We keep getting asked for a six-axis bench robot arm by technical colleges and small test labs. They want something real to teach and test on: pick a part, turn it over, put it down somewhere else. Plan on about 1,000 a year. It has to carry 2 kg with the load's centre up to 100 mm in front of the tool flange, or 3 kg with the flange pointing straight down. Reach is 504 mm from the waist axis to the wrist centre, and it should come back to a point within 0.05 mm. The waist needs at least 420° of travel at 250°/s, the shoulder 130°/s. Supply it with an electric two-finger hand for smooth parts 20 to 35 mm wide and up to 300 g.

It bolts to the bench with four M8 on a 135 mm square, and the tool flange is ISO 9409-1-31.5-4-M5. Keep the base within 210 mm wide and 180 mm behind the waist axis, not counting the cable plugs. Arm and hand together must stay under 22 kg. Our existing controller cabinet runs it: 200 V drives, 500 W for the arm, 24 V and 5 V, through one 32-pole round connector and one 36-pole half-pitch D. We also need four 4 mm air lines at 0.5 MPa on the forearm. It's indoor use, IP30. If the power drops, the arm must not fall on anyone's hands, and it must still know its position after a year unplugged. Students will lean on it, so a 150 N sideways shove at the flange must not damage anything.

We're a machine builder. Our fitters assemble by hand with nothing bigger than an arbor press, and any mould we order has to open straight, without slides.

The designer's answer:

**1. What each axis must hold**

The shoulder sees the worst case with the arm level and 3 kg hanging from a flange that points down. With estimated link masses:

- upper arm 5 kg at 115 mm, elbow 2.4 at 240, forearm 2 at 400, wrist 0.6 at 505 and load 3 at 505 give about 37 N m at J2
- 2 kg carried 100 mm in front of a level flange gives about 14 N m at J3
- the same load gives 19.6 N × 0.17 m, plus 0.2 for the wrist itself, so 3.5 N m at J5, or at J4 when the wrist is bent and rolled

**2. Links of 230, 50 and 270 mm**

Stretched, they reach 230 + √(50² + 270²) = 504.6 mm. The 50 mm step at the elbow puts the forearm's roll drive beside the J3 reducer and lets the forearm fold back to 160°.

**3. Reducers without play, motors beside the joints**

A planetary gearbox with 3 arc-minutes of play would move the wrist 505 × 0.00087 = 0.44 mm. Strain wave reducers have practically none, and their crossed roller bearings carry the links. Belts drive them, so any slack there is divided by 50 or 80.

A motor in line with J2 would stand 112 mm outside the casting's face, 180 mm from the arm's middle. Laid across the upper arm and belted back, it keeps the belt cover within 97 mm.

| Axis | Motor | Total ratio | Rated / peak N m | Needed N m |
|---|---|---|---|---|
| J1 | 100 W | 100 | 24 / 56 | acceleration only |
| J2 | 150 W | 160 | 47 / 74 | 37 |
| J3 | 100 W | 100 | 24 / 43 | 14 |
| J4 | 50 W | 64 | 6.9 / 18 | 3.5 |
| J5 | 30 W | 62.5 | 4.4 / 8.3 | 3.5 |
| J6 | 30 W | 50 | 3.3 / 8.3 | small, load centred |

J2 settles its motor: 37 / (160 × 0.7) = 0.33 N m. At 3,000 rpm, 100 W gives 0.32 N m and 150 W gives 0.48. The J1 belt carries the most torque, 56 / (100 × 0.7) = 0.8 N m; 9 mm of 3GT belt on 24 teeth is rated about 1.4.

**4. A waist that turns past a full circle, and still stops**

A fixed pin can't stop 480° of travel. A dog under the shoulder therefore pushes a loose steel slider along a groove in the top ring until it meets a polyurethane block, at ±242°. Peak torque puts 56 / 0.056 = 1,000 N on the dog, about 15 MPa where 7 × 9.75 mm of it meets the slider. A run-in at full speed is estimated at 3 kN, or 44 MPa there.

J2 lands on polyurethane buffers. J3 meets a sleeved 8 mm hardened pin at 55 mm radius: 43 / 0.055 = 780 N, acting 8.5 mm from the pin's root, bends it to about 130 MPa.

**5. An upper arm held on both sides**

One casting carries the J2 and J3 reducers. A 6 mm aluminium plate on the other side holds a bearing at each joint. A single-sided arm would have fewer pieces, but the reducer bearings would take every sideways shove alone. The second bearings also sit on hollow trunnions, which let the cables cross both joints on the axis.

**6. Cables that twist instead of bend**

Motor leads, encoder bus, hand cable, earth and four air tubes run through hollow shafts at J1 and J4 and through the trunnions at J2 and J3. An outside loop would snag on people and fixtures. Twist is spread over free length: 240° over 0.75 m at J1 is 320° a metre. J4 has 200° over 0.555 m, which is 360° a metre and uses the lines' whole rating.

**7. No motor or wires inside the wrist**

A J6 motor in the wrist would load J5 and need a cable that bends through 240°. Both wrist motors lie across the forearm instead. J6 is driven by a belt, a cross shaft and mitre gears ahead of its reducer. The price is that bending J5 also turns J6's input, which the controller must correct. The motors are 64 and 52 mm long in a casting 66 mm wide, so they are made to order, as are the short wrist reducers.

**8. Power off**

J2, J3 and J5 have spring-applied brakes. J1 turns about a vertical axis and needs none. J2's brake must hold 37 / 160 = 0.23 N m, J3's 0.14 and J5's 0.06; their makers' ratings are still to be compared. Four 2 Ah cells keep the encoders' turn counts: 8,000 mAh / 0.3 mA is about three years.

**9. The hand**

A bought 24 V gripper with 40 N and 30 mm of stroke carries acetal fingers that open from 14 to 44 mm. At a friction of 0.15 it holds 2 × 0.15 × 40 = 12 N; a 300 g part weighs 2.9 N.

**Making 1,000 a year**

- Links, top ring and wrist housing: A356, sand cast and milled. Sand cores form the closed rooms in base and forearm. Castings have at least 1.2° of draft and about 2 mm of stock on machined faces.
- Covers: ABS V0 with 2 mm walls. Moulds open straight, with stepped partings where edges need them; the few side holes are drilled in jigs. Both base covers are one part, and so are both forearm covers.
- Sheet parts: DC01 steel, laser cut and bent where needed. The upper arm's side plate is 6061 aluminium. So are the J1 and J4 motor plates, because those motors hang on posts and must lose heat through them. J1's two posts give 0.031 m / (167 × 0.0006 m²) = 0.3 K/W.
- Input and cross shafts: turned steel with ground fits. Hollow guard tubes: turned steel. Pulleys: turned 6061, with milled tooth gaps. Tool flange: 303 stainless.
- Bought: motors, reducers, bearings, belts, mitre gears, seals, connectors, air fittings, gripper.

**Order of assembly**

1. Build the waist on the bench: shoulder, J1 reducer, top ring, stop, motor and belt. Lower it onto the base's dowels.
2. Press the J2 and J3 input shafts into the bare upper arm, with a sleeve under the bearing's inner ring. Join the arm to the shoulder.
3. Add the shoulder plate, the elbow with its J4 drive, then the J2 and J3 motors and belts.
4. Add forearm, wrist housing, wrist reducers, cross shaft and wrist motors.
5. Fit the elbow's side cover and the side plate, then draw in the tested loom from the base, plugs first and air tubes last. The side plate can't come later, because the loom passes through it at both joints. In the shoulder and the elbow the loom has to be fished past closed covers. The earth tags there are screwed down before these close, so their wires are drawn out from the tags and meet at the upper arm's.
6. Fit the connector box, cells and remaining covers. Bolt the base down and add the hand.

Belts are tensioned by sliding motor plates in slots. J1 to J4 and the mitre gears have grease nipples and drains. A new J4 belt means unplugging the forearm's lines and drawing them back.

**Check against the brief**

- Reach 504 mm: met, 504.6.
- 2 kg at 100 mm, 3 kg flange down: met on rated torque, using estimated link masses. J5 is tightest, 3.5 of 4.4 N m. The hand, about 0.7 kg with its adapter, counts as part of that load.
- 0.05 mm repeatability: to be tested.
- Waist 420° at 250°/s: met, 480° at 300°/s, with the motor at 5,000 rpm. Shoulder 130°/s: met, 150.
- Hand, 20 to 35 mm and 300 g: met for dry parts, if the controller is set to accelerate them by less than 12 / 0.3 − 9.8 = 30 m/s².
- Bench bolts and tool flange: met, four 9 mm holes on a 135 mm square and four M5 on a 31.5 mm circle.
- Base 210 × 180 mm: met, 184 wide and 161 behind the axis.
- Under 22 kg: met on an estimated 19.7 kg, to be weighed.
- 500 W: motor ratings add up to 460 W; the draw with losses, brakes and hand is to be tested.
- Controller connectors: met, with 24 motor, 6 brake and 2 earth poles making the 32. Whether the cabinet's pin layout matches, and it gives 1.8 A at 24 V and 0.6 A at 5 V, must be checked.
- Four air lines at 0.5 MPa: met, with fittings rated 1 MPa.
- IP30: the widest planned seam above the bench is 2.4 mm against a 2.5 mm probe. Moulding warp could use that up, so to be tested.
- No drop without power: missed at J4. J2, J3 and J5 are braked, but J4 and J6 rely on drive friction, so a bent wrist with an offset load may roll. J4 must get a brake before release, and the elbow a new layout to house it: one like J2's adds 30 mm to the motor, where the cable loops and the upper arm leave no room. The model still has the old elbow, without this brake. J6 turns a centred load and can do without. All 32 poles of the power connector are in use, so J4's brake has to share another's output, and whether the cabinet can feed both must be worked out.
- Position after a year: met on cell capacity.
- 150 N shove: not shown. At full stretch J1 pushes back with 56 / 0.575 = 97 N, and gear friction adds to that before it gives way and the arm swings. Against its stop the full load reaches the joints, and a rolled wrist puts 150 × 0.07 = 10.5 N m on J5, above its 8.3 peak. The reducers' shock and tilting limits must be compared with these loads, then tested.
- Assembly with an arbor press: planned so, but the press forces must be worked out, J3's 8 mm stop pin first.

Known weak spots: the J4 lines have no twist in reserve, and no hard stop guards them; the new elbow must add a stop and a longer loop. The brakes sit in the motors and hold through the belts, so a broken belt lets its joint fall. The manual must therefore have each belt checked every 500 running hours and at least twice a year. It is replaced at the first crack or worn tooth, and at the latest after 4,000 hours or three years. Whether that protects students' hands well enough stays open; if not, the brakes must move to the input shafts. Before a belt of J2, J3 or J5 is slackened, the arm must be propped, because nothing else holds that joint. The hand's coiled lead runs outside the wrist and can snag, so it needs a breakaway plug beyond its tie. A full-speed runaway into the J3 stop is expected to dent the pin's seat, so the arm must be inspected afterwards.

design.py (build123d, millimetres) builds the pieces and their assembly, and ends with product, the parts list, where each made piece names the folder of its shop programs. Its other words: bodies: what moves as one, the first standing still; joins: how the copies of a body hold; joints: a tree, each at 0 in the pose drawn; stops: copies that meet at the end of a range; couples: gears, screws, belts and cables; followers: pushed along until they touch; cables: drawn only; order: each copy with the way it comes from, and how far; show: about six seconds of the product at work; stands: false if it is held, hung or bolted down; mounted: what a wall, door or bench holds; pushed: stays until it is moved on; part_of: the larger machine; yearly: how many are made in a year; spec: the ratings, loads, sizes and flows of such a product; drives: what moves each axis; tools: tool points with their payload; tolerances: datums, sizes and fits that matter, by piece. Part 1 of 5:

FILE: design.py
"""Six-axis vertical articulated robot, 2 kg payload, 504 mm reach, with an electric two-finger hand."""
import math
from collections import defaultdict, namedtuple
from functools import cache

from build123d import *


# ---------------------------------------------------------------- outlines
# An outline is a band laid anticlockwise round circles (u, v, r); r < 0 is a hollow.
# Seen along X, (u, v) is (y, z); along Y it is (x, z); along Z it is (x, y).

def corners(*points):
    """The outline of a polygon (u, v, corner radius)."""
    circles = []
    for k, (u, v, r) in enumerate(points):
        here = Vector(u, v)
        back, ahead = ((Vector(*p[:2]) - here).normalized() for p in (points[k - 1], points[(k + 1) % len(points)]))
        turn = ahead.cross(back).Z
        centre = here + (back + ahead) * (r / abs(turn))
        circles.append((centre.X, centre.Y, math.copysign(r, turn)))
    return circles


def oblong(u0, v0, u1, v1, r):
    return corners((u0, v0, r), (u1, v0, r), (u1, v1, r), (u0, v1, r))


def both_sides(*right):
    """A symmetric polygon from its right half, listed upward."""
    return corners(*right, *[(-u, v, r) for u, v, r in reversed(right)])


def ring_of(count, diameter, start=0, about=(0, 0)):
    turns = [math.radians(start + 360 * k / count) for k in range(count)]
    return [(about[0] + diameter / 2 * math.cos(a), about[1] + diameter / 2 * math.sin(a)) for a in turns]


def grid(us, vs):
    return [(u, v) for u in us for v in vs]


def pitch_radius(teeth):
    return teeth * BELT_PITCH / math.tau


def centres(stage):
    """The centre distance at which a stage's belt is taut."""
    free = BELT_PITCH * (stage.belt - (stage.driver + stage.driven) / 2)
    return (free + math.sqrt(free ** 2 - 8 * (pitch_radius(stage.driven) - pitch_radius(stage.driver)) ** 2)) / 4


def clip_rise(bundle):
    """How far a P-clip holds the middle of a bundle off its seat."""
    return bundle / 2 + CLIP_BAND


def clip_screw(bundle):
    """How far a P-clip's screw lies beside the middle of its bundle."""
    return clip_rise(bundle) + 4.5


def leg(slant, other):
    return math.sqrt(slant ** 2 - other ** 2)


def polar(radius, angle):
    return ring_of(1, 2 * radius, angle)[0]


Sector = namedtuple("Sector", "inner outer start end corner")


def sector(size):
    """The outline of a piece of a ring about the origin, between two radii and two angles."""
    def corner(radius, angle, way):
        return (*polar(radius + 0.005, angle + way * math.degrees(math.asin(size.corner / radius))), size.corner)
    near, far = size.inner + size.corner, size.outer - size.corner
    return [corner(near, size.start, 1), corner(far, size.start, 1), (0, 0, size.outer),
            corner(far, size.end, -1), corner(near, size.end, -1), (0, 0, -size.inner)]


# ---------------------------------------------------------------- sizes
SHOULDER_HEIGHT, UPPER_ARM, ELBOW_OFFSET, FOREARM, WRIST = 295, 230, 50, 270, 70
POSE = {"J1": -18, "J2": 4, "J3": 83, "J4": 0, "J5": 93, "J6": 0}
TRAVEL = {"J1": (-240, 240), "J2": (-120, 120), "J3": (0, 160), "J4": (-200, 200), "J5": (-120, 120), "J6": (-360, 360)}
AXIS = [(0, 0)]

STOCK, DRAFT, LEAD_IN = 2, 1.2, 0.5  # machining stock, casting draft, chamfer of seats
WALL, RIB, WELL_D, BOSS_D = 2, 1.2, 6.6, 7  # moulded covers, their ribs and their screw wells
SHUT_OFF, RUN_OUT = 3, 125  # a cover's open edges lean so much, and its openings run on so far, as steps of the mould's parting
SEAM_LEAN, SEAM_GAP = 2.4, 2.4  # along a seam they lean less, so that its widest gap stays under the 2.5 of IP30
PRESS, SLIP = 0.03, 0.03  # on a shaft: pressed in, slid in
TIGHT, SNUG, LIGHT = 0.01, {6: 0.008, 8: 0.009}, 0.003  # under a large bearing (k5), a small one (m5) and a miniature one (k5)
CAM_FIT, CLOSE = 0.008, 0.01  # on a shaft with a flat: pressed into a cam, and slid into a D bore (g6)
J5_CAM_FIT = 0.02  # the J5 cam has no spacer, so its fit (r6) alone holds it against the reducer's thrust
PIN_PLAY, PIN_ZONE = 0.03, 0.025  # holes that slide over pressed dowels are reamed so much larger, and lie within this zone
FLOAT = 0.3  # room behind the bearing that does not locate its shaft
THREAD_PITCH = {2.5: 0.45, 3: 0.5, 4: 0.7, 5: 0.8}
CLEARANCE = {2.5: 2.9, 3: 3.4, 4: 4.5, 5: 5.5, 8: 9}
CLINCH_HOLE = 4.2
ZERO_D, NIPPLE, GREASE_WAY, GREASE_OUTLET = 3, 5, 3.4, 4  # the pin that zeroes a joint, the thread and ways of nipples and drains
COUPLER_ROOM = 18  # round a sunk nipple, for a grease gun's 15 mm coupler

# Drives
BELT_PITCH, BELT_BACK, CORD_DEPTH, GROOVE_D, GROOVE_DEPTH = 3, 1.3, 0.38, 2, 1.2  # 3GT
EASE_D, EASE_DEPTH = 2.5, 0.7  # a second, shallow cut that eases the tooth tips
Stage = namedtuple("Stage", "driver driven belt width gear")
# 9 mm of belt on 24 teeth is rated about 1.4 N m at top speed; J1 to J3 put 0.8 N m on it at their peak
STAGE = {"J1": Stage(24, 48, 68, 9, 50), "J2": Stage(24, 48, 118, 9, 80), "J3": Stage(24, 30, 116, 9, 80),
         "J4": Stage(24, 30, 52, 6, 50), "J5": Stage(16, 20, 74, 4, 50), "J6": Stage(16, 16, 98, 4, 50)}
Pulley = namedtuple("Pulley", "teeth bore hub_d hub face screw_at keyed screws screw_length", defaults=(0, False, 1, 4))
RIM, RIM_RISE, FLAT = 1, 2.2, 0.5
KEY, KEY_LENGTH, KEYWAY, KEY_FLOOR, KEY_ROOF = 3, 12, 3.01, 2.2, 5.4  # JIS B 1301, as on the motors' 8 mm shafts; floor and roof from the axis
PULLEY = {"Motor pulley": Pulley(24, 8, 18, 5, 10, 2.5, True), "J1 pulley": Pulley(48, 25, 35, 5, 10, 2.5),
          "J2 pulley": Pulley(48, 8, 18, 5, 10, 2.5, True), "J3 pulley": Pulley(30, 8, 18, 5, 10, 2.5, True),
          "J4 pulley": Pulley(30, 20, 27, 5, 7, 2.5), "Wrist pulley": Pulley(16, 5, 19, 3.5, 5.5, 2.25, screws=2, screw_length=6),
          "J5 pulley": Pulley(20, 5, 0, 0, 4.7, screws=0), "J6 pulley": Pulley(16, 5, 0, 0, 4.7, screws=0)}
# The J5 and J6 pulleys have a D bore, and an end screw clamps their nose on the bearing's inner ring:
# 1 kN holds 0.44 N m by friction alone, against 0.24 at peak
NOSE_D, NOSE, END_SINK_D, END_SINK, END_WASHER = 6.8, 1.3, 8.5, 2.2, (2.7, 8, 0.8)
WRIST_BELT_LIFT = 6.75  # from a small motor's flange to its belt
TEETH_LIFT = 9.5  # from a big motor's flange to where the teeth of both pulleys begin
PULLEY_LIFT = {name: TEETH_LIFT + size.face + RIM + size.hub for name, size in PULLEY.items()}
Hat = namedtuple("Hat", "d length ring outer_pcd outer_n spline_d inner_pcd inner_n cup_d seal_d")
HAT = {20: Hat(90, 33.5, 19, 84, 12, 70, 62, 16, 51, 53), 17: Hat(80, 32.5, 19, 74, 12, 60, 54, 16, 43, 45),
       14: Hat(70, 28.5, 14, 64, 8, 50, 44, 8, 36, 37)}
# the hat reducers' splines have catalogue sizes, and the hollow wave generators of J1 and J4 are ordered to drawing;
# the wrist's short cup reducers and motors are built to order: their sizes and the motors' lengths are estimates
CUP_FLANGE_D, CUP_FLANGE, CUP_BODY_D, CUP_LENGTH, CUP_PCD, CUP_PILOT_D, CUP_HUB_D, CUP_HUB_PCD = 52, 3, 38, 20, 45, 26, 24, 13.8
CUP_SCREWS, J5_SCREWS, CUP_MOUTH_D, CUP_SEAL_D = ring_of(6, CUP_PCD, 30), ring_of(6, CUP_PCD), 28, 32
HUB_SCREWS, HUB_DOWELS, HUB_PILOT, HUB_GRIP, HUB_SINK_D = ring_of(6, CUP_HUB_PCD, 30), ring_of(2, 19.5), 2.5, 3.7, 6
Frame = namedtuple("Frame", "side pilot pcd screw shaft reach plate ear brake")
BIG, SMALL = Frame(40, 30, 46, 4, 8, 19.5, 3, 29, 30), Frame(28, 20, 33, 2.5, 5, 12, 2, 23, 12)
ENCODER, BRAKED = 17, ("J2", "J3", "J5")
MOTOR = {"J1": (BIG, 70), "J2": (BIG, 112), "J3": (BIG, 100), "J4": (BIG, 56), "J5": (SMALL, 64), "J6": (SMALL, 52)}
BEARING = {"684": (4, 9, 4, 5.6), "685": (5, 11, 5, 6.9), "686": (6, 13, 5, 8.2), "698": (8, 19, 6, 11.5), "6804": (20, 32, 7, 23.8),
           "6805": (25, 37, 7, 28.8)}
FLANGED, BEARING_FLANGE = {"F698": 22, "F6805": 40}, 1.5  # a cap clamps the flange, so these locate their shafts both ways
BEARING |= {number: BEARING[number[1:]] for number in FLANGED} | {f"{number}RS": BEARING[number] for number in ("6804", "6805")}
SEALED = ("685", "698", "6804RS", "6805RS", *FLANGED)  # with a contact seal on each side
ROOMY = ("686", "698", "F698")  # on m5 seats, and so with C3 clearance
CAP_FLANGE, CAP, CAP_LIP, CAP_SCREWS, J1_CAP_SCREWS = 3.5, 7, 1, ring_of(3, 29, 60), ring_of(3, 48, 60)
Seal = namedtuple("Seal", "shaft d width")  # each lip seal goes in from the grease's side, against a shoulder
SEAL = {"Input seal": Seal(8, 16, 4), "J1 seal": Seal(25, 32, 4), "J1 tail seal": Seal(25, 35, 4),
        "J4 seal": Seal(20, 28, 4), "J4 tail seal": Seal(20, 26, 4), "Wrist seal": Seal(8, 12, 3)}
WAVE_WASHER = {"J4": (26.5, 31.5, 1, 3, 80), "J5": (6.4, 8.8, 0.5, 1, 30)}  # bore, outside, fitted and free height, newtons
POST_D, POST, J1_POST, J4_POST, SPIGOT_D, SPIGOT, TENSION = 8, 26, 31, 23, 9, 2.5, 1.5
PLUG = {"Motor plug": (8, 10, -6), "Small plug": (5, 9, 6)}  # section, and place beside a motor's axis
PLUG_DEPTH, PLUG_GRIP = 5, 7
TUBE, TUBE_FLANGE, BUSH_SOCKET, BUSH_LIP = {"J1": (20.4, 18.75), "J4": (16.4, 14.75)}, 1.5, 7, 3  # the harness's guard tubes: outside, bore
LINER = {"J2": (22, 20, 17), "J3": (17, 16, 21)}  # in the trunnions: outside, bore, length under the flange
TUBE_SCREWS = {"J1": ring_of(3, 27, 90), "J4": ring_of(3, 23, 30)}
MITRE_MODULE, MITRE_TEETH, MITRE_TOE, MITRE_BACK, MITRE_SCREW = 0.8, 20, 5.6, 15, 11.5

# Base
DRUM_R, BASE_HALF, BASE_TOP, FOOT, FOOT_HALF, FOOT_INNER, BOLT_SQUARE = 91, 63, 138, 12, 81, 47, 135
FOOT_BOLT, FOOT_WASHER, FOOT_BREAK = 25, 1.6, 0.8
FEET_PLAN = both_sides((FOOT_HALF - 1, -FOOT_HALF, 13), (FOOT_HALF + 1, 0, 50), (FOOT_HALF - 1, FOOT_HALF, 13))
FOOT_BOLTS = grid((-BOLT_SQUARE / 2, BOLT_SQUARE / 2), (-BOLT_SQUARE / 2, BOLT_SQUARE / 2))
REAR_FACE, REAR_TOP, TONGUE_FACE, TONGUE_HALF, BOX_REAR, BOX_TOP, SHEET = -90.5, 130, -103, 60.7, -143, 63, 2
BASE_ROOM = [(42, -38, 18), (34, 0, 50), (42, 38, 18), (-42, 38, 18), (-60, 28, 22), (-60, -28, 22), (-42, -38, 18)]
BASE_MOUTH = [(0, 0, 41), (58, -28, 14), (58, 28, 14)]
BASE_COVER, BASE_COVER_ROOM = (both_sides((45, 2, r), (45, 14, 2), (59, 14, r), (59, 114, 6), (65, 122, 6), (65, 148, r), (55, 148, 1), (55, 157, r))
                               for r in (3, 4))
BASE_COVER_SCREWS = grid((-52, 52), (39, 125))
FLOOR_SCREWS, FLOOR_RECESS, FLOOR_SHEET = grid((-45, 45), (-43, 43)), 4, 1.5
FLOOR = corners((66, -49, 10), (66, 49, 10), (-87, 49, 2), (-87, 39, 2), (-96, 39, 2), (-96, 60, 2), (-139, 60, 2),
                (-139, -60, 2), (-96, -60, 2), (-96, -39, 2), (-87, -39, 2), (-87, -49, 2))
HOOD_FRONT, HOOD_REAR, HOOD_KNEE, HOOD_EAVE, HOOD_SCREWS = -93.5, -151, -117, 108, [(-98, 74), (-98, 113)]
BOX_LIPS, BOX_SCREWS, PANEL_SCREWS = (40, 49.5), grid((-45, 45), (21, 44)), grid((-55, 55), (9, 56))
POWER_AT, SIGNAL_AT, AIR_INLETS, SPARE_PORTS = (27, 25), (-21.5, 22), grid((42, 27, 12, -3), (53,)), grid((-22, -39), (50,))
UNION_THREAD, UNION_PITCH, UNION_HEX, UNION_NUT, UNION_OUT, UNION_IN, UNION_GRIP = 9, 0.75, 11, 2.5, 12, 14, 12  # the air inlets
POWER_SCREWS = grid((POWER_AT[0] - 15, POWER_AT[0] + 15), (POWER_AT[1] - 15, POWER_AT[1] + 15))
SIGNAL_SCREWS = grid((SIGNAL_AT[0] - 24, SIGNAL_AT[0] + 24), (SIGNAL_AT[1],))
HOLDER_AT, CELL_PITCH, BOARD_AT, BOARD_SIZE, BOARD_LIFT = (-26, 94), 15, (33, 95), (48, 50, 1.6), 5
HOLDER_SCREWS = grid((HOLDER_AT[0] - CELL_PITCH, HOLDER_AT[0] + CELL_PITCH), (HOLDER_AT[1],))
BOARD_HOLES = grid((-19, 19), (-20, 20))
BOARD_SCREWS = [(BOARD_AT[0] + u, BOARD_AT[1] + v) for u, v in BOARD_HOLES]

# Top ring and J1
RING_FLANGE, RING_TOP, RING_SEAT = 148, 176, 146
RING_SCREWS = grid((-60, 60), (-55, 55)) + grid((-82, 82), (0,))
RING_DOWELS, RING_SPARES = [(70, -44), (-70, 44)], grid((-79,), (-21, 21)) + grid((-75,), (-32, 32))
J1_BACK = RING_SEAT + HAT[20].length
J1_MOTOR, J1_MOTOR_FACE = (centres(STAGE["J1"]), 0), BASE_TOP - J1_POST - BIG.plate
J1_BEARING = BASE_TOP - BEARING_FLANGE + BEARING["F6805"][2]
J1_POSTS = grid((J1_MOTOR[0],), (-BIG.ear, BIG.ear))
J1_TUBE_FOOT, J1_SEAL_SEAT, J1_TUBE_SEAT, NECK_SILL, J1_TUBE_TOP = 105, 191, 194.5, 200.5, 208.5
J1_DRAIN, J1_DRAIN_FACE, J1_SUMP = [(0, 142.5)], 68, [(0, 22.5)]  # behind the far base cover
# J1 turns more than once round, so a dog cast under the shoulder takes a greased slider along a groove of the top ring, up to a buffer.
# The stretched arm with 2 kg at full speed brings 20 J: the buffer gives 13 of its 40 mm at 3 kN, 45 MPa on the dog's face
STOP_INNER, STOP_OUTER, STOP_FLOOR, STOP_LAND, STOP_CORNER, STOP_MIDDLE = 50, 62.5, 147.5, 164.5, 3.2, 180
DOG_HALF, DOG_INNER, DOG_TIP, SLIDER_HALF, SLIDER, SLIDER_PLAY = 9, 48, STOP_LAND + 1, 14, 25, 0.25  # halves in degrees
J1_BUFFER_WIDE, J1_BUFFER_HIGH, J1_BUFFER, J1_BUFFER_HELD = 10, 16, 40, 9  # its last degrees are bonded into the groove's narrow end
J1_STOP = TRAVEL["J1"][1] + 2
SLIDER_TRAVEL = J1_STOP - STOP_MIDDLE + DOG_HALF + SLIDER_HALF
J1_BUFFER_HALF = math.degrees(J1_BUFFER / (2 * STOP_OUTER - J1_BUFFER_WIDE))
STOP_END = SLIDER_TRAVEL + SLIDER_HALF + 2 * J1_BUFFER_HALF

# Shoulder
SHOULDER_FOOT, FOOT_R, NECK_HALF, HEAD_R, SHOULDER_NEAR, SHOULDER_FAR, LEDGE = 173, 61, 36, 55, -36, 40, 196
J2_AXIS = [(0, SHOULDER_HEIGHT)]
PLATE_SCREWS = grid((-30, 30), (206,)) + grid((-36, 36), (SHOULDER_HEIGHT + 35,))
LEDGE_HALF, LEDGE_EDGE, LEDGE_SCREWS, LUG_HOLES = 23, -56, grid((-17, 17), (-50,)), [(41, -54), (48, -45)]
TRUNNION_SCREWS = {"J2": ring_of(3, 38, 90), "J3": [(16, 0), (-5, 15), (-5, -15)]}
PLATE_DOWELS, J1_NIPPLE, J1_GREASE = grid((-50, 50), (SHOULDER_HEIGHT,)), [(0, 194)], [(0, 22.5)]
J2_DRAIN, J2_DRAIN_FACE, J2_SUMP = [(5, SHOULDER_HEIGHT)], 52.5, [(22, SHOULDER_HEIGHT)]
J1_ZERO, ZERO_BOSS = [(-LUG_HOLES[0][1], LUG_HOLES[0][0])], 168  # under the lug's first hole at J1 = 90
# One degree past J2's travel two buffers on the arm's bridge land on the shoulder's neck, this far under the axis
OVERTRAVEL, BUFFER_D, BUFFER, BUFFER_LAND, BUFFER_ROW, BUFFER_DROP = 1, 12, 10, 32, (3, 21), {-1: 68, 1: 58}
J2_STOP = TRAVEL["J2"][1] + OVERTRAVEL

# Upper arm
ARM_INNER, ARM_SEAT, ARM_OUTER, SIDE_INNER, SIDE_PLATE = 42, 44, 68, -42, 6
INPUT_SEAT, INPUT_END, CAM_HUB = ARM_OUTER + BEARING_FLANGE, ARM_OUTER + PULLEY_LIFT["J2 pulley"], 17.5
SIDE_OUTER, ARM_COVER_TOP, BELT_COVER_TOP = SIDE_INNER - SIDE_PLATE, -70, ARM_OUTER + 29
J3_AXIS = [(0, UPPER_ARM)]
ARM = [(0, 0, 57), (80, 160, -55), (0, UPPER_ARM, 42), (-25, 168, 50)]
ARM_POCKETS = [corners((-47, 223, 4), (-64, 194, 4), (-19, 181, 3)), corners((-63, 190, 4), (-70, 160, 4), (-27, 167, 3), (-27, 178, 3)),
               [(-52, 34, 5.5), (-55, 68, 5.5)], corners((-21, 163, 3), (1, 163, 3), (-16, 184, 3))]
BRIDGE_TOP = 73
BRIDGE = corners((-62, 83, 3), (-24, 58, 8), (24, 58, 8), (37, 66, 3), (35, BRIDGE_TOP, 3), (-20, BRIDGE_TOP, 6), (-55, 93, 3))
BRIDGE_SCREWS, BRIDGE_DOWELS = [(-35, 73.5), (-15, 65.5), (18, 65.5)], [(-52, 84), (8, 65.5)]
ARM_COVER = [(0, 0, 57), (122.5, 150, -100), (0, UPPER_ARM, 22.5), (-44.5, 168, -22), (-52, 131, 15)]
ARM_COVER_SCREWS = [(-46, 81), (34, 64), (12, 122), (-13, 179)]
BELT_COVER = [(0, 0, 50), (80, 160, -57), (0, UPPER_ARM, 36), (-46, 140, 18), (-46, 96, 18)]
BELT_COVER_SCREWS = [(0, -40), (30, 48), (-48, 55), (-44, 175.5)]  # the last one's hole opens into a pocket
J2_MOTOR, J3_MOTOR = (-39, leg(centres(STAGE["J2"]), 39)), (4, UPPER_ARM - leg(centres(STAGE["J3"]), 4))
SHELF, SHELF_SHEET, SHELF_SPAN, TAB_SPAN, TAB_TOP, LIP_SPAN, LIP_BOTTOM = 142.4, 1.5, (-52.5, 10.5), (-52.5, -27), 164, (-14, 9), 125
TAB_SCREWS, LIP_SCREWS = grid((-47, -33), (158,)), grid((-8, 3), (131,))
# The shelf runs on as an apron, between the J3 motor and what the rolling forearm's corners sweep with J3 at its stop
APRON_BROW, APRON_FOOT, APRON_BEND, APRON_GAP = 14.2, 31, 70, 1.5
SKIRT_RIM, SKIRT_TOP, SKIRT_DRAFT, SKIRT_SCREWS = ARM_INNER - 2, 146.8, 0.6, grid((-47.5,), (-22, 33))
J2_ZERO = [(14, 48)]  # a pin through this hole enters the shoulder at J2 = 0
J3_ZERO = [(-21, 179)]  # and through this one the elbow at J3 = 0
ARM_GREASE, ARM_GREASE_Y = [(0, 55, 20), (UPPER_ARM, 40, 17)], 55  # for each reducer: z, and x of the nipple and of the outlet
J3_DRAIN, J3_DRAIN_FACE, J3_SUMP = [(ARM_GREASE_Y, UPPER_ARM)], -43, [(-17, UPPER_ARM)]
J3_STOP_R, J3_STOP_D, J3_BUFFER = 55, 8, 12  # a sleeved pin, which the elbow meets one degree past either end of J3's travel
J3_STOP_PIN, J3_STOP_FIT = [(0, UPPER_ARM - J3_STOP_R)], 0.02  # the pin is hardened, and its hole is reamed so much smaller (N7)
SIDE_INSET, SIDE_WINDOW = 2.7, oblong(J3_MOTOR[0] - 13, J3_MOTOR[1] - 14, J3_MOTOR[0] + 13, J3_MOTOR[1] + 12, 5)
SIDE = [(u, v, r - SIDE_INSET) for u, v, r in ARM_COVER[:4]] + [(-40, 141, 2)] + corners(
    (-40, 139, 1), (-16, 139, 4), (-16, 92, 4), (-60.5, 92, 4), (-54, 0, 1))[1:-1]

# Elbow
ELBOW_FRONT, ELBOW_SPLIT, ELBOW_FAR, ELBOW_COLLAR, ELBOW_SEAT, ELBOW_CHEEK, ELBOW_BULGE = 71, 25, 37, 40, -30, -38.5, -58
ELBOW_FLOOR = 25
ELBOW_BOX = corners((-77, ELBOW_FLOOR, 17), (67, ELBOW_FLOOR, 7), (67, 96, 7), (-60, 96, 8), (-77, 70, 10))
ELBOW_LUG = [(0, 0, 47.5), (56, -7, -7), (66, 5, 5), (66, 89, 5), (-50, 85, 9), (-60, 38, 12)]
ELBOW_PLAN = corners((-100, ELBOW_BULGE + 8, 3), (-60, ELBOW_BULGE, 100), (90, ELBOW_BULGE, 3), (90, 40, 3), (-100, 40, 3))  # blends in at the rear
ELBOW_SCREWS = [(-48, 10), (62, 9), (12, -34)]
ELBOW_RIM, PILLARS, PILLAR = ELBOW_SPLIT - 1, [(-65, 39), (-68, 62), (32, 87)], 70
J4_AXIS, J4_WALL, J4_BACK, J4_HOUSING_R, J4_FLARE_RUN = [(0, ELBOW_OFFSET)], 41.5, 53.5, 39, 60
J4_MOTOR, J4_MOTOR_FACE = (-leg(centres(STAGE["J4"]), 19), ELBOW_OFFSET + 19), J4_WALL - J4_POST - BIG.plate
J4_POSTS = [(16.5, ELBOW_OFFSET + 26.5), (-30, ELBOW_OFFSET - 8)]  # both outside the reducer's O-ring
J4_SEAL_SEAT, J4_SEAL_BOSS_R, J4_THROAT = 42, 21, 23
J4_NIPPLE, J4_GREASE, J4_ZERO = [(47.5, ELBOW_OFFSET + 9)], [(20, ELBOW_OFFSET + 9)], [(21, -33)]
ELBOW_STOP_LUG = corners((36, -16, 3), (62, -16, 3), (65, 12, 3), (36, 12, 3))
ELBOW_TAB = oblong(-81, 54, -70, 63, 3)

# Forearm
ROOT, ROOT_HALF, NOSE_R, FORE_HALF, FORK_HALF, FORK_START, FORE_COVER_TOP, ROOT_WALL = 72, 45, 39, 33, 28, 213, 48, 98
FORE = [(ROOT + 7, 7 - ROOT_HALF, 7), (FOREARM, 0, NOSE_R), (ROOT + 7, ROOT_HALF - 7, 7)]
FORE_SCREWS = grid((84,), (-36, 36)) + grid((238,), (-32, 32))
SLOT_AT, SLOT_R, SLOT_HALF, SLOT_FLOOR = 91, 8, 16, 43
HAND_SOCKET_SCREWS = grid((SLOT_AT - 2,), (-18, 18))
AIR_OUTLETS, AIR_FACE, FITTING_THREAD, BARB = grid((112,), (-18, -6, 6, 18)), ROOT_HALF - 3, 5, 6.5
J5_AXIS, J4_FACE = [(FOREARM, 0)], J4_BACK + HAT[14].length
J4_SPRING_SEAT = J4_FACE + BEARING["6804"][2] + WAVE_WASHER["J4"][2]
J4_TAIL_SEAT = J4_SPRING_SEAT + SEAL["J4 tail seal"].width
J4_DRAIN, J4_DRAIN_FACE, J4_SUMP = [(J4_FACE + 3.5, 0)], 3 - ROOT_HALF, [(0, -16.5)]
J5_MOTOR, J6_MOTOR = (FOREARM - centres(STAGE["J5"]), 0), (FOREARM - centres(STAGE["J6"]), 0)
ACCESS_D, FORK_WALL = 50, 6  # the driver's way to the J4 screws
CARRIER_PILOT_D, CARRIER_SCREWS = 33, ring_of(4, 40, 45)
J4_TUBE_FOOT, J4_TUBE_TIP, J5_ZERO_R = 15, 105, 25
ROOT_MATCH = -16  # the pockets from the two sides meet here, so that the guard tube's flange sits on one cut face
LEAD_TIE, TIE_SLOT, TIE_WIDTH, TIE = grid((105,), (-7.5, 7.5)), 3.4, 2.5, 1  # the tie passes through two slots
HAND_LEAD, LEAD_SLOPE, FLAG_AT, FLAG_LENGTH, FLAG_WIDTH, FLAG_FILM = 3, 35, (135, -FORE_COVER_TOP - 2.5, 21), 50, 7, 0.3  # the lead's marker

# Harness clips and earth
CLIP_BAND, WIDE_BUNDLE, SLIM_BUNDLE, EARTH_TAG, NECK_FLOOR = 1, 16.5, 13.5, 0.8, -1
TAG_LENGTH, TAG_RISE = 13, 3.3
Bond = namedtuple("Bond", "link axis at level way barrel")  # each on bare metal: machined or spot-faced, and masked for painting
BOND = {"panel": Bond("base", "X", [(-8, 39)], BOX_REAR, 1, (-1, 0)),
        "base": Bond("base", "X", [(30, 10)], REAR_FACE, -1, (-1, 0)),
        "shoulder": Bond("shoulder", "Y", [(-29, 280)], NECK_FLOOR - 1, -1, (1, 0)),
        "upper arm": Bond("upper arm", "Y", [(-32, 45)], SIDE_OUTER, -1, (1, 0)),
        "elbow": Bond("elbow", "Y", [(-16, -28)], -1, -1, (-0.6, 0.8)),
        "forearm": Bond("forearm", "Y", [(135, -25)], FORE_HALF, 1, (-1, 0))}
Clip = namedtuple("Clip", "link axis at level way bundle foot")
CLIP = {"base": Clip("base", "Z", (-40, 0), FLOOR_RECESS + POST, 1, WIDE_BUNDLE, (0, -1)),
        "shoulder": Clip("shoulder", "Y", (0, 247), NECK_FLOOR, -1, WIDE_BUNDLE, (1, 0)),
        "upper arm": Clip("upper arm", "Y", (0, 75), SIDE_OUTER, -1, WIDE_BUNDLE, (1, 0)),
        "elbow": Clip("elbow", "Y", (-35, 19), 0, -1, SLIM_BUNDLE, (1, 0))}
CLIP_SCREW = {name: [tuple(a + f * clip_screw(clip.bundle) for a, f in zip(clip.at, clip.foot))] for name, clip in CLIP.items()}

# Wrist, measured down the tool axis from the wrist centre
BARREL_R, BARREL_HALF, WRIST_FACE, WRIST_WALL = 27, 26.5, 37, 10
J5_BACK = FORE_HALF + CUP_FLANGE
J5_FACE, J5_CAP, J5_CAP_LIP, J5_TAIL, J5_CAM_HUB = J5_BACK - CUP_LENGTH, 1.5, 0.8, 20.5, (6.5, 10.5)
# Along J5, to either side: the bearing behind each pulley, and the one behind the cross shaft's gear
PULLEY_BEARING, GEAR_BEARING, END_PLAY = (33, 38), (19.5, 24.5), 0.04
PULLEY_END = PULLEY_BEARING[1] + NOSE + PULLEY["J5 pulley"].face + RIM
WRIST_SHAFT_END = PULLEY_END - END_SINK - 0.3
WRIST_DRAIN, WRIST_DRAIN_FACE = AXIS, BARREL_R - STOCK
TOOL_PCD, TOOL_D, TOOL_RECESS_D = 31.5, 40, 20  # ISO 9409-1-31.5-4-M5
TOOL_SCREWS, TOOL_PIN, FLANGE = ring_of(4, TOOL_PCD, 45), [(TOOL_PCD / 2, 0)], WRIST - WRIST_FACE - CUP_LENGTH

# Hand, measured down from the flange
ADAPTER_D, ADAPTER, HAND_PLATE_D, HAND_PLATE, HAND_BOTTOM, JAW_TIP = 80, 12, 71, 10, 86, 123
PLATE_BOLTS, HAND_SCREWS = grid((-31, 31), (-5, 5)), grid((-12, 12), (-11, 11))
JAW_AT, JAW_STROKE, JAW_SCREWS, PINION_D = 28, (-12, 3), [(-5, -113), (5, -113)], 6
FINGER_WIDTH, FINGER_THICK, FINGER_TOP, FINGER_TIP, FINGER_HEEL = 25, 9, 98, 133, 6


# ---------------------------------------------------------------- modelling aids
def spot(axis, u, v, w):
    return Vector({"X": (w, u, v), "Y": (u, w, v), "Z": (u, v, w)}[axis])


def seat(axis, point, level, way=1, across=(1, 0)):
    """A place on a face square to the axis; its z points that way along the axis."""
    return Plane(spot(axis, *point, level), x_dir=spot(axis, *across, 0), z_dir=spot(axis, 0, 0, way)).location


def arcs(circles, grow=0):
    """Start, middle, end and signed radius of each arc of an outline."""
    normals = []
    for (u0, v0, r0), (u1, v1, r1) in zip(circles, circles[1:] + circles[:1]):
        normals.append(math.atan2(v1 - v0, u1 - u0) - math.acos((r0 - r1) / math.hypot(u1 - u0, v1 - v0)))
    found = []
    for k, (u, v, r) in enumerate(circles):
        start = normals[k - 1]
        sweep = (normals[k] - start) % math.tau - (r < 0) * math.tau
        found.append((*[(u + (r + grow) * math.cos(start + f * sweep), v + (r + grow) * math.sin(start + f * sweep)) for f in (0, 0.5, 1)],
                      r + grow))
    return found


def sketch(axis, circles, level, grow=0):
    """An outline as a face square to the axis."""
    if len(circles) == 1:
        return Face(Wire.make_circle(circles[0][2] + grow, Plane(seat(axis, circles[0][:2], level))))
    bows, edges = arcs(circles, grow), []
    for bow, following in zip(bows, bows[1:] + bows[:1]):
        edges.append(Edge.make_three_point_arc(*[spot(axis, *p, level) for p in bow[:3]]))
        edges.append(Edge.make_line(spot(axis, *bow[2], level), spot(axis, *following[0], level)))
    return Face(Wire(edges))


def pad(axis, circles, start, end, draft=0, grow=0, mode=Mode.ADD):
    """Extrudes an outline between two levels; with draft it narrows toward the end."""
    if draft:
        narrow = grow - abs(end - start) * math.tan(math.radians(draft))
        return loft([sketch(axis, circles, start, grow), sketch(axis, circles, end, narrow)], ruled=True, mode=mode)
    return extrude(sketch(axis, circles, start, grow), abs(end - start), dir=spot(axis, 0, 0, end - start).normalized(), mode=mode)


def parted(circles, near, far, mode=Mode.ADD):
    """A cast body along Y with draft both ways from the parting at y = 0; the outline holds at its longer end."""
    slope, half = math.tan(math.radians(DRAFT)), max(-near, far)
    return loft([sketch("Y", circles, y, (half - abs(y)) * slope) for y in (near, 0, far)], ruled=True, mode=mode)


def flat_face(axis, points, level=0):
    return Face(Wire.make_polygon([spot(axis, u, v, level) for u, v in points]))


def spin(*profile, mode=Mode.ADD):
    """Revolves a profile (radius, z) about Z."""
    return revolve(flat_face("Y", profile), Axis.Z, mode=mode)


def brick(xs, ys, zs, mode=Mode.ADD):
    with Locations((sum(xs) / 2, sum(ys) / 2, sum(zs) / 2)):
        return Box(*[abs(b - a) for a, b in (xs, ys, zs)], mode=mode)


def pegs(axis, points, d, start, end, mode=Mode.ADD):
    with Locations(*[seat(axis, p, (start + end) / 2) for p in points]):
        return Cylinder(d / 2, abs(end - start), mode=mode)


Turned = namedtuple("Turned", "outside inside edge", defaults=((), 0.3))  # steps (diameter, from z, to z), and their chamfer


def contour(steps, side, edge):
    """Points (radius, z) along turned steps with their edges chamfered; side is 1 outside and -1 in a bore."""
    points = []
    for k, (d, z0, z1) in enumerate(steps):
        r = d / 2
        before = k == 0 or side * (d - steps[k - 1][0]) > 2.5 * edge
        after = k == len(steps) - 1 or side * (d - steps[k + 1][0]) > 2.5 * edge
        points += [(r - side * edge, z0), (r, z0 + edge)] if before and edge else [(r, z0)]
        points += [(r, z1 - edge), (r - side * edge, z1)] if after and edge else [(r, z1)]
    return points


def turn(shape, edge=None):
    edge = shape.edge if edge is None else edge
    outside = contour(shape.outside, 1, edge)
    inside = contour(shape.inside, -1, edge) or [(0, outside[0][1]), (0, outside[-1][1])]
    return spin(*outside, *reversed(inside))


# A machined feature. It enters at level top and ends at level bottom along the axis; "where" is its centres, or an outline.
# face: all beyond bottom; pocket: an outline; groove: a sector; round: a milled recess; bore: an H7 seat with a lead-in;
# drill, ream: holes; sink: a counterbore; tap: a blind thread; thread: one right through.
Cut = namedtuple("Cut", "kind axis where top bottom d", defaults=(0,))


def machine(cuts, frame=Location()):
    for cut in cuts:
        way, depth, r = math.copysign(1, cut.top - cut.bottom), abs(cut.top - cut.bottom), cut.d / 2
        if cut.kind == "face":
            pad(cut.axis, [(0, 0, 500)], cut.top + 10 * way, cut.bottom, mode=Mode.SUBTRACT)
        elif cut.kind == "pocket":
            pad(cut.axis, cut.where, cut.top, cut.bottom, mode=Mode.SUBTRACT)
        elif cut.kind == "groove":
            pad(cut.axis, sector(cut.where), cut.top, cut.bottom, mode=Mode.SUBTRACT)
        else:
            wall = [(r + LEAD_IN, 0), (r, -LEAD_IN), (r, -depth)] if cut.kind == "bore" else [(r, 0), (r, -depth)]
            if cut.kind == "tap":
                pitch = THREAD_PITCH[cut.d]
                wall += [(r - pitch / 2, -depth), (r - pitch / 2, -depth - 2 * pitch)]
            tool = Solid.revolve(flat_face("Y", [(0, 0), *wall, (0, wall[-1][1])]), 360, Axis.Z)
            with Locations(*[frame * seat(cut.axis, p, cut.top, way, (0.6, 0.8)) for p in cut.where]):
                add(tool, mode=Mode.SUBTRACT)


def nipple_seat(axis, where, outside, level, end, face_d=10, way_d=GREASE_WAY):
    """Spot face, thread and way for a grease nipple or a drain plug."""
    way = math.copysign(1, outside - level)
    return [Cut("sink", axis, where, outside, level, face_d), Cut("drill", axis, where, level, end, way_d),
            Cut("tap", axis, where, level, level - 7 * way, NIPPLE)]


def earth_boss(name, mode=Mode.ADD):
    _, axis, (centre,), level, way, _ = BOND[name]
    pad(axis, [(*centre, 6)], level - way, level + STOCK * way, 5, mode=mode)


def earth_seat(name):
    """Spot face and thread on an earth tag's boss."""
    _, axis, where, level, way, _ = BOND[name]
    return [Cut("sink", axis, where, level + STOCK * way, level, 14), Cut("tap", axis, where, level, level - 8.3 * way, 4)]


def outer_screws(size, about=(0, 0)):
    return ring_of(HAT[size].outer_n, HAT[size].outer_pcd, 15 if size > 14 else 0, about)


def inner_screws(size, about=(0, 0)):
    return ring_of(HAT[size].inner_n, HAT[size].inner_pcd, 180 / HAT[size].inner_n, about)


def shifted(points, by):
    return [(u + by[0], v + by[1]) for u, v in points]


def ears(frame, motor):
    return shifted([(0, -frame.ear), (0, frame.ear)], motor)


def dome(circles, rim, top, draft, edge, inset=0):
    """A cover's solid form from its rim to its round-edged top along Y; with inset, the room inside."""
    way = math.copysign(1, top - rim)
    with BuildPart() as form:
        pad("Y", circles, rim, top - way * inset, draft, -inset)
        fillet(form.faces().sort_by(Axis.Y)[-1 if way > 0 else 0].edges(), edge - inset)
    return form.part


# A moulding: its outer form, the room that the core fills, what is left open beside that, and its screw wells.
Moulding = namedtuple("Moulding", "outer room open wells", defaults=(None, None))
Wells = namedtuple("Wells", "points seat floor top d", defaults=(WELL_D,))


WELLS = {"Base cover": Wells(BASE_COVER_SCREWS, BASE_HALF, BASE_HALF + 4.5, DRUM_R, 8),
         "Arm cover": Wells(ARM_COVER_SCREWS, SIDE_OUTER, ARM_COVER_TOP + 7, ARM_COVER_TOP),
         "Belt cover": Wells(BELT_COVER_SCREWS, ARM_OUTER, ARM_OUTER + 19, BELT_COVER_TOP),
         "Elbow cover": Wells(ELBOW_SCREWS, ELBOW_SEAT, ELBOW_CHEEK + 4, ELBOW_CHEEK),
         "Forearm cover": Wells(FORE_SCREWS, FORE_HALF, FORE_COVER_TOP - 4, FORE_COVER_TOP)}


def well_bores(wells):
    with BuildPart() as bores:
        for u, v in wells.points:
            pad("Y", [(u, v, wells.d / 2)], wells.floor, wells.top, -1)
    return bores.part


def moulded(form):
    """A shell with a cup round each screw well and a boss down to its seat."""
    with BuildPart() as hollow:
        add(form.room)
        for u, v in form.wells.points if form.wells else ():
            under = form.wells.floor - math.copysign(WALL, form.wells.top - form.wells.seat)
            pad("Y", [(u, v, form.wells.d / 2 + WALL)], under, form.wells.top, -1, mode=Mode.SUBTRACT)
            pad("Y", [(u, v, BOSS_D / 2)], form.wells.seat, under, -1, mode=Mode.SUBTRACT)
    with BuildPart() as cover:
        add(form.outer)
        add(hollow.part, mode=Mode.SUBTRACT)
        if form.open:
            add(form.open, mode=Mode.SUBTRACT)
        if form.wells:
            add(well_bores(form.wells), mode=Mode.SUBTRACT)
            for u, v in form.wells.points:
                pad("Y", [(u, v, CLEARANCE[3] / 2)], form.wells.floor, form.wells.seat, -0.6, mode=Mode.SUBTRACT)
    return cover.part


def folded(axis, line, thickness, start, end):
    """Extrudes the section of a sheet folded along its middle line, with an inside radius of one thickness."""
    points = [Vector(*p) for p in line]
    ways = [(b - a).normalized() for a, b in zip(points, points[1:])]
    lefts = [Vector(-w.Y, w.X) * (thickness / 2) for w in ways]
    shifts = [lefts[0], *((a + b) / (1 + a.dot(b) / a.dot(a)) for a, b in zip(lefts, lefts[1:])), lefts[-1]]
    sides = [[p + s * side for p, s in zip(points, shifts)] for side in (1, -1)]
    section = flat_face(axis, [(p.X, p.Y) for p in sides[0] + sides[1][::-1]], start)
    for k in range(1, len(points) - 1):
        inside = 0 if ways[k - 1].cross(ways[k]).Z > 0 else 1
        for side, radius in ((inside, thickness), (1 - inside, 2 * thickness)):
            corner = spot(axis, sides[side][k].X, sides[side][k].Y, start)
            section = section.fillet_2d(radius, [section.vertices().sort_by_distance(corner)[0]])
    return extrude(section, end - start, dir=spot(axis, 0, 0, 1))


# ---------------------------------------------------------------- base
@cache
def base_outer():
    with BuildPart() as outer:
        pad("Z", [(0, 0, DRUM_R)], -10, BASE_TOP + 10)
        brick((-100, 100), (-BASE_HALF - STOCK, BASE_HALF + STOCK), (-20, 200), Mode.INTERSECT)
        parted(oblong(-120, -1.4, 120, BASE_TOP + 1.4, 3), -FOOT_HALF, FOOT_HALF, Mode.INTERSECT)
        parted(oblong(REAR_FACE - 1.5, -1, -62, REAR_TOP, 3), -BASE_HALF - STOCK, BASE_HALF + STOCK)
        parted(oblong(TONGUE_FACE - 1.5, 68, -85, 123, 3), -BASE_HALF, BASE_HALF)
        with BuildPart(mode=Mode.SUBTRACT):  # room for the hold-down bolts
            pegs("Z", FOOT_BOLTS, 20, FOOT - 2, 120)
            chamfer(edges().filter_by(GeomType.CIRCLE).group_by(Axis.Z)[-1], 9)
        with BuildPart():
            section = [(FOOT_INNER, -1.6, 0.4), (FOOT_HALF, -1.6, 0.4), (FOOT_HALF, FOOT + 1.3, 0.4), (FOOT_INNER, FOOT + 1.3, 4)]
            for side in (-1, 1):
                parted(corners(*[(side * x, z, r) for x, z, r in section[::side]]), -FOOT_HALF, FOOT_HALF)
            with BuildPart(mode=Mode.INTERSECT):  # no chamfer mill reaches the feet's top edges, so they are cast broken
                pad("Z", FEET_PLAN, -10, FOOT - FOOT_BREAK)
                pad("Z", FEET_PLAN, FOOT - FOOT_BREAK, FOOT + 5, 40)
    return outer.part


BASE_WINDOW = oblong(-42, 26, 42, 116, 10)


@cache
def base_room():
    with BuildPart() as room:
        pad("Z", BASE_ROOM, 12, 123)
        fillet(room.faces().filter_by(Axis.Z).edges(), 4)
        pad("Z", BASE_MOUTH, 110, BASE_TOP + 10)
        pad("Z", oblong(-55, -35, 55, 35, 12), -10, 20)
        pad("X", oblong(-36, 16, 36, 58, 8), -110, -70)
        parted(BASE_WINDOW, -BASE_HALF - 25, BASE_HALF + 25)
    return room.part


BASE_CUTS = [
    Cut("face", "Z", None, -3, 0),
    Cut("pocket", "Z", oblong(-112, -50, 68, 50, 10), 0, FLOOR_RECESS),
    Cut("drill", "Z", FOOT_BOLTS, 0, FOOT + 2, CLEARANCE[8]),
    Cut("thread", "Z", FLOOR_SCREWS, FLOOR_RECESS, 12, 3),
    Cut("face", "Z", None, BASE_TOP + 3, BASE_TOP),
    Cut("tap", "Z", RING_SCREWS, BASE_TOP, BASE_TOP - 11.5, 5),
    Cut("ream", "Z", RING_DOWELS, BASE_TOP, BASE_TOP - 7, 5),
    *[cut for side in (-1, 1) for cut in (
        Cut("pocket", "Y", oblong(-125, FOOT, 105, 160, 10), side * (FOOT_HALF + 1), side * BASE_HALF),
        Cut("pocket", "Y", oblong(0.7 - FOOT_INNER, -15, FOOT_INNER - 0.7, 25, 10), side * (BASE_HALF + STOCK), side * BASE_HALF),
        Cut("pocket", "Y", oblong(-125, 52, HOOD_FRONT + 0.5, 140, 10), side * BASE_HALF, side * TONGUE_HALF),
        *[Cut("pocket", "Y", oblong(u - 11, FOOT, u + 11, FOOT + 13, 4.5), side * BASE_HALF,
              side * 58.5) for u in (-BOLT_SQUARE / 2, BOLT_SQUARE / 2)],
        Cut("tap", "Y", BASE_COVER_SCREWS, side * BASE_HALF, side * (BASE_HALF - 6.5), 3),
        Cut("tap", "Y", HOOD_SCREWS, side * TONGUE_HALF, side * (TONGUE_HALF - 7), 3))],
    Cut("face", "X", None, TONGUE_FACE - 3, TONGUE_FACE),
    Cut("pocket", "X", oblong(-80, -15, 80, BOX_TOP + 2, 10), REAR_FACE - 4, REAR_FACE),
    Cut("tap", "X", BOX_SCREWS, REAR_FACE, REAR_FACE + 7, 3),
    Cut("tap", "X", BOND["base"].at, REAR_FACE, REAR_FACE + 8.5, 4),
    Cut("tap", "X", HOLDER_SCREWS + BOARD_SCREWS, TONGUE_FACE, TONGUE_FACE + 7.5, 3)]


def make_base():
    with BuildPart() as base:
        add(base_outer())
        add(base_room(), mode=Mode.SUBTRACT)
        machine(BASE_CUTS)
    return base.part

@cache
def top_ring_casting():
    with BuildPart() as ring:
        pad("Z", [(0, 0, DRUM_R)], BASE_TOP - STOCK, RING_FLANGE, DRAFT)
        pad("Z", oblong(-100, -BASE_HALF + 1, 100, BASE_HALF - 1, 3), BASE_TOP - STOCK, RING_FLANGE, DRAFT, mode=Mode.INTERSECT)
        spin((0, BASE_TOP - STOCK), (70.3, BASE_TOP - STOCK), (70, RING_FLANGE), (68.5, RING_FLANGE + 3), (66.5, RING_TOP - 4),
             (64, RING_TOP), (59, RING_TOP), (58, STOP_LAND + STOCK), (47, STOP_LAND + STOCK), (46.4, RING_FLANGE + 3),
             (43, RING_FLANGE), (0, RING_FLANGE))
        pad("Z", [(*J1_ZERO[0], 6.5)], RING_FLANGE, ZERO_BOSS + 1.5, DRAFT)
    return ring.part


TOP_RING_CUTS = [
    Cut("face", "Z", None, BASE_TOP - 3, BASE_TOP),
    Cut("bore", "Z", J1_POSTS, BASE_TOP, BASE_TOP + SPIGOT + 0.5, SPIGOT_D),
    Cut("tap", "Z", J1_POSTS, BASE_TOP + SPIGOT + 0.5, BASE_TOP + 12.2, 4),
    Cut("bore", "Z", AXIS, BASE_TOP, BASE_TOP + 2, BEARING["F6805"][1]),
    Cut("tap", "Z", J1_CAP_SCREWS, BASE_TOP, BASE_TOP + 5.3, 3),
    Cut("ream", "Z", RING_DOWELS, BASE_TOP, RING_FLANGE + 1, 5 + PIN_PLAY),
    Cut("round", "Z", AXIS, RING_TOP, STOP_LAND, 2 * STOP_OUTER + 0.4),
    *[Cut("groove", "Z", Sector(inner, STOP_OUTER, STOP_MIDDLE - half, STOP_MIDDLE + half, STOP_CORNER), STOP_LAND, STOP_FLOOR)
      for inner, half in ((STOP_OUTER - J1_BUFFER_WIDE, STOP_END), (STOP_INNER, STOP_END - J1_BUFFER_HELD))],
    Cut("drill", "Z", J1_SUMP, RING_SEAT, J1_DRAIN[0][1], GREASE_WAY),
    Cut("sink", "Z", J1_ZERO, RING_TOP, ZERO_BOSS, 6),
    Cut("ream", "Z", J1_ZERO, ZERO_BOSS, ZERO_BOSS - 8, ZERO_D),
    Cut("bore", "Z", AXIS, RING_FLANGE, RING_SEAT, HAT[20].spline_d),
    Cut("bore", "Z", AXIS, RING_SEAT, BASE_TOP + 1, BEARING["F6805"][1]),
    Cut("drill", "Z", inner_screws(20), RING_SEAT, BASE_TOP, CLEARANCE[3]),
    Cut("drill", "Z", RING_SCREWS, RING_FLANGE, BASE_TOP, CLEARANCE[5]),
    Cut("sink", "Z", RING_SCREWS, RING_FLANGE, RING_FLANGE - 4, 10),
    Cut("thread", "Z", RING_SPARES, RING_FLANGE, BASE_TOP, 4),
    *nipple_seat("Y", J1_DRAIN, J1_DRAIN_FACE + 3, J1_DRAIN_FACE, J1_SUMP[0][1] - 1, way_d=GREASE_OUTLET)]


def make_top_ring():
    with BuildPart() as ring:
        add(top_ring_casting())
        machine(TOP_RING_CUTS)
    return ring.part


@cache
def base_cover_form():
    def form(outline, inset):
        with BuildPart() as body:
            pad("Y", outline, BASE_HALF, DRUM_R + 3, 1, -inset)
            pad("Z", [(0, 0, DRUM_R + 1 - inset)], -5, RING_TOP, mode=Mode.INTERSECT)
            if inset:  # the walls meet the shell in a round
                fillet(body.faces().sort_by(Axis.Y)[-1].edges(), WALL / 2)
                # a rib, level with the top ring's flange, shuts the raised top off from the drum
                rib = oblong(-DRUM_R, RING_FLANGE, DRUM_R, RING_FLANGE + RIB, RIB / 4)
                pad("Y", rib, BASE_HALF, DRUM_R, -0.5, mode=Mode.SUBTRACT)
                fillet(body.edges(Select.NEW).filter_by(Plane.XZ, reverse=True), WALL / 4)
        return body.part
    with BuildPart() as notch:
        spin((0, BASE_TOP), (72.2, BASE_TOP), (65.4, BASE_TOP + 60), (0, BASE_TOP + 60))
    return Moulding(form(BASE_COVER, 0), form(BASE_COVER_ROOM, WALL), notch.part, WELLS["Base cover"])


def make_base_cover():
    return moulded(base_cover_form())


@cache
def hood_form():
    def form(inset):
        with BuildPart() as body:
            pad("Z", corners((-60, -BASE_HALF - 0.5, 6), (-60, BASE_HALF + 0.5, 6), (HOOD_REAR, BASE_HALF - 1.2, 15),
                             (HOOD_REAR, 1.2 - BASE_HALF, 15)), 40, 150, grow=-inset)
            pad("Y", corners((-50, 20, 3), (-50, REAR_TOP + 2, 3), (HOOD_KNEE, REAR_TOP - 1, 25), (HOOD_REAR - 8, HOOD_EAVE - 4, 3),
                             (HOOD_REAR - 8, 20, 3)),
                -80, 80, grow=-inset, mode=Mode.INTERSECT)
            roof = body.faces().filter_by(lambda f: f.normal_at().Z > 0.5)
            fillet([e for e in roof.edges() if sum(e in f.edges() for f in roof) == 1], 3.5 - inset)
            if inset:  # a lip inside the rear hem reaches toward the connector panel
                lip = oblong(-RUN_OUT, BOX_TOP - WALL, RUN_OUT, BOX_TOP + 1.5, 1)
                pad("X", lip, HOOD_REAR, BOX_REAR - SHEET - 1, 1, mode=Mode.SUBTRACT)
        return body.part
    with BuildPart() as open_sides:
        rear, hem = HOOD_REAR - 5, BOX_TOP + SEAM_GAP
        fall = (HOOD_FRONT - rear) * math.tan(math.radians(SEAM_LEAN))
        extrude(flat_face("Y", [(rear, 0), (-40, 0), (-40, 150), (HOOD_FRONT, 150), (HOOD_FRONT, hem), (rear, hem - fall)]), RUN_OUT, both=True)
    return Moulding(form(0), form(WALL), open_sides.part)


HOOD_CUTS = [Cut("drill", "Y", HOOD_SCREWS, side * BASE_HALF, side * (TONGUE_HALF - 1), CLEARANCE[3]) for side in (-1, 1)]


def make_battery_hood():
    with BuildPart() as hood:
        add(moulded(hood_form()))
        machine(HOOD_CUTS)
    return hood.part


BOX_LINE = [(REAR_FACE - SHEET / 2, BOX_LIPS[0]), (REAR_FACE - SHEET / 2, BASE_HALF - SHEET / 2),
            (BOX_REAR + SHEET / 2, BASE_HALF - SHEET / 2), (BOX_REAR + SHEET / 2, BOX_LIPS[1])]
BOX_BOTTOM = 2
BOX_SIDE_CUTS = [Cut("drill", "X", BOX_SCREWS[2:], REAR_FACE, REAR_FACE - SHEET, CLEARANCE[3]),
                 Cut("drill", "X", PANEL_SCREWS[2:], BOX_REAR, BOX_REAR + SHEET, CLINCH_HOLE)]


def make_box_side():
    with BuildPart() as side:
        folded("Z", BOX_LINE, SHEET, BOX_BOTTOM, BOX_TOP)
        machine(BOX_SIDE_CUTS)
    return side.part


# A flat laser-cut piece: its outline and openings seen along the axis, between two levels, and what is machined afterwards.
Plate = namedtuple("Plate", "axis outline openings start end cuts", defaults=((),))


def holes(points, d):
    return [[(u, v, d / 2)] for u, v in points]


def plate(shape):
    with BuildPart() as sheet:
        pad(shape.axis, shape.outline, shape.start, shape.end)
        for opening in shape.openings:
            pad(shape.axis, opening, shape.start, shape.end, mode=Mode.SUBTRACT)
        machine(shape.cuts)
    return sheet.part


CONNECTOR_PANEL = Plate(
    "X", oblong(-BASE_HALF, BOX_BOTTOM, BASE_HALF, BOX_TOP, 2),
    [*holes([POWER_AT], 29), oblong(SIGNAL_AT[0] - 19, SIGNAL_AT[1] - 6, SIGNAL_AT[0] + 19, SIGNAL_AT[1] + 6, 1),
     *holes(PANEL_SCREWS, CLEARANCE[3]), *holes(SPARE_PORTS, 10), *holes(AIR_INLETS, UNION_THREAD + 0.4),
     *holes(BOND["panel"].at, CLEARANCE[4])], BOX_REAR, BOX_REAR - SHEET,
    [Cut("drill", "X", POWER_SCREWS + SIGNAL_SCREWS, BOX_REAR - SHEET, BOX_REAR, CLINCH_HOLE)])
BOTTOM_PLATE = Plate("Z", FLOOR, holes(FLOOR_SCREWS, CLEARANCE[3]) + holes(CLIP_SCREW["base"], CLEARANCE[4]), FLOOR_RECESS - FLOOR_SHEET,
                     FLOOR_RECESS)
SLIDER_OUTLINE = sector(Sector(STOP_INNER + SLIDER_PLAY, STOP_OUTER - SLIDER_PLAY, -SLIDER_HALF, SLIDER_HALF, 1))


def make_stop_slider():
    with BuildPart() as slider:
        pad("Z", SLIDER_OUTLINE, 0, SLIDER)
    return slider.part


def make_connector_panel():
    return plate(CONNECTOR_PANEL)


def make_bottom_plate():
    return plate(BOTTOM_PLATE)


def make_battery_board():
    with BuildPart() as board:
        Box(*BOARD_SIZE, align=(Align.CENTER, Align.CENTER, Align.MIN))
        with Locations(*BOARD_HOLES):
            Hole(1.6)
    return board.part


# ---------------------------------------------------------------- shoulder
def keyhole(bottom, neck, head, blend=20, corner=3):
    """The shoulder's side view: a neck that blends into the round head."""
    waist = SHOULDER_HEIGHT - leg(head + blend, neck + blend) - 1
    return [(neck - corner, bottom + corner, corner), (neck + blend, waist, -blend), (0, SHOULDER_HEIGHT, head),
            (-neck - blend, waist, -blend), (corner - neck, bottom + corner, corner)]


@cache
def shoulder_outer():
    with BuildPart() as shoulder:
        spin((0, 160), (FOOT_R, 160), (FOOT_R, 177.5), (30, 198.5), (0, 198.5))
        with BuildPart(mode=Mode.INTERSECT):
            parted(oblong(-80, SHOULDER_FOOT - 1.5, 80, 220, 3), -FOOT_R - 1, FOOT_R + 1)
            parted(oblong(DOG_INNER - STOCK, DOG_TIP - 1.5, 70, 180, 2), -12, 12)  # the J1 stop's dog
        parted(keyhole(176, NECK_HALF - 0.5, HEAD_R), SHOULDER_NEAR - STOCK, SHOULDER_FAR)
        fillet(shoulder.edges(Select.NEW), 3)
        parted(oblong(-LEDGE_HALF, 176, LEDGE_HALF, LEDGE + 2, 2), LEDGE_EDGE + 0.5, 5)
        with BuildPart():  # lug with the holes for the zeroing pin
            pad("Y", oblong(27, 177.5, 60, 188, 2), 0, -64, DRAFT)
            pad("Z", corners((22, 5, 1), (22, -48, 3), (41, -63, 5), (54, -45, 5), (55.5, 5, 1)), 170, 195, mode=Mode.INTERSECT)
        pad("Y", [(0, SHOULDER_HEIGHT, HAT[20].d / 2 - STOCK)], SHOULDER_FAR, ARM_SEAT - HAT[20].length + STOCK, 2, mode=Mode.SUBTRACT)
    return shoulder.part


@cache
def shoulder_room():
    with BuildPart() as room:  # for the harness
        pad("Y", keyhole(NECK_SILL - 2, 25, 45, 10, 6), SHOULDER_NEAR - STOCK, NECK_FLOOR, 2)
        pad("Y", oblong(-22, NECK_SILL - 0.3, 22, 240, 6), NECK_FLOOR - 1, 32, 2)
        earth_boss("shoulder", Mode.SUBTRACT)
    return room.part


def reducer_seat(size, centre, mouth):
    """The bore, threads and tail bearing seat for the J2 or J3 reducer."""
    back = ARM_SEAT - HAT[size].length
    return [Cut("bore", "Y", centre, mouth, back, HAT[size].d),
            Cut("bore", "Y", centre, back, back - 5 - FLOAT, BEARING["686"][1]),
            Cut("sink", "Y", centre, back - 5, back - 6, 10),
            Cut("tap", "Y", outer_screws(size, centre[0]), back, back - 7, 3)]


def dog_flank(side):
    """What is milled away to leave one of the dog's radial faces."""
    points = [polar(34, DOG_HALF), polar(78, DOG_HALF), (77, 52), (34, 52)]
    return corners(*[(x, side * y, 9.5) for x, y in points[::side]])
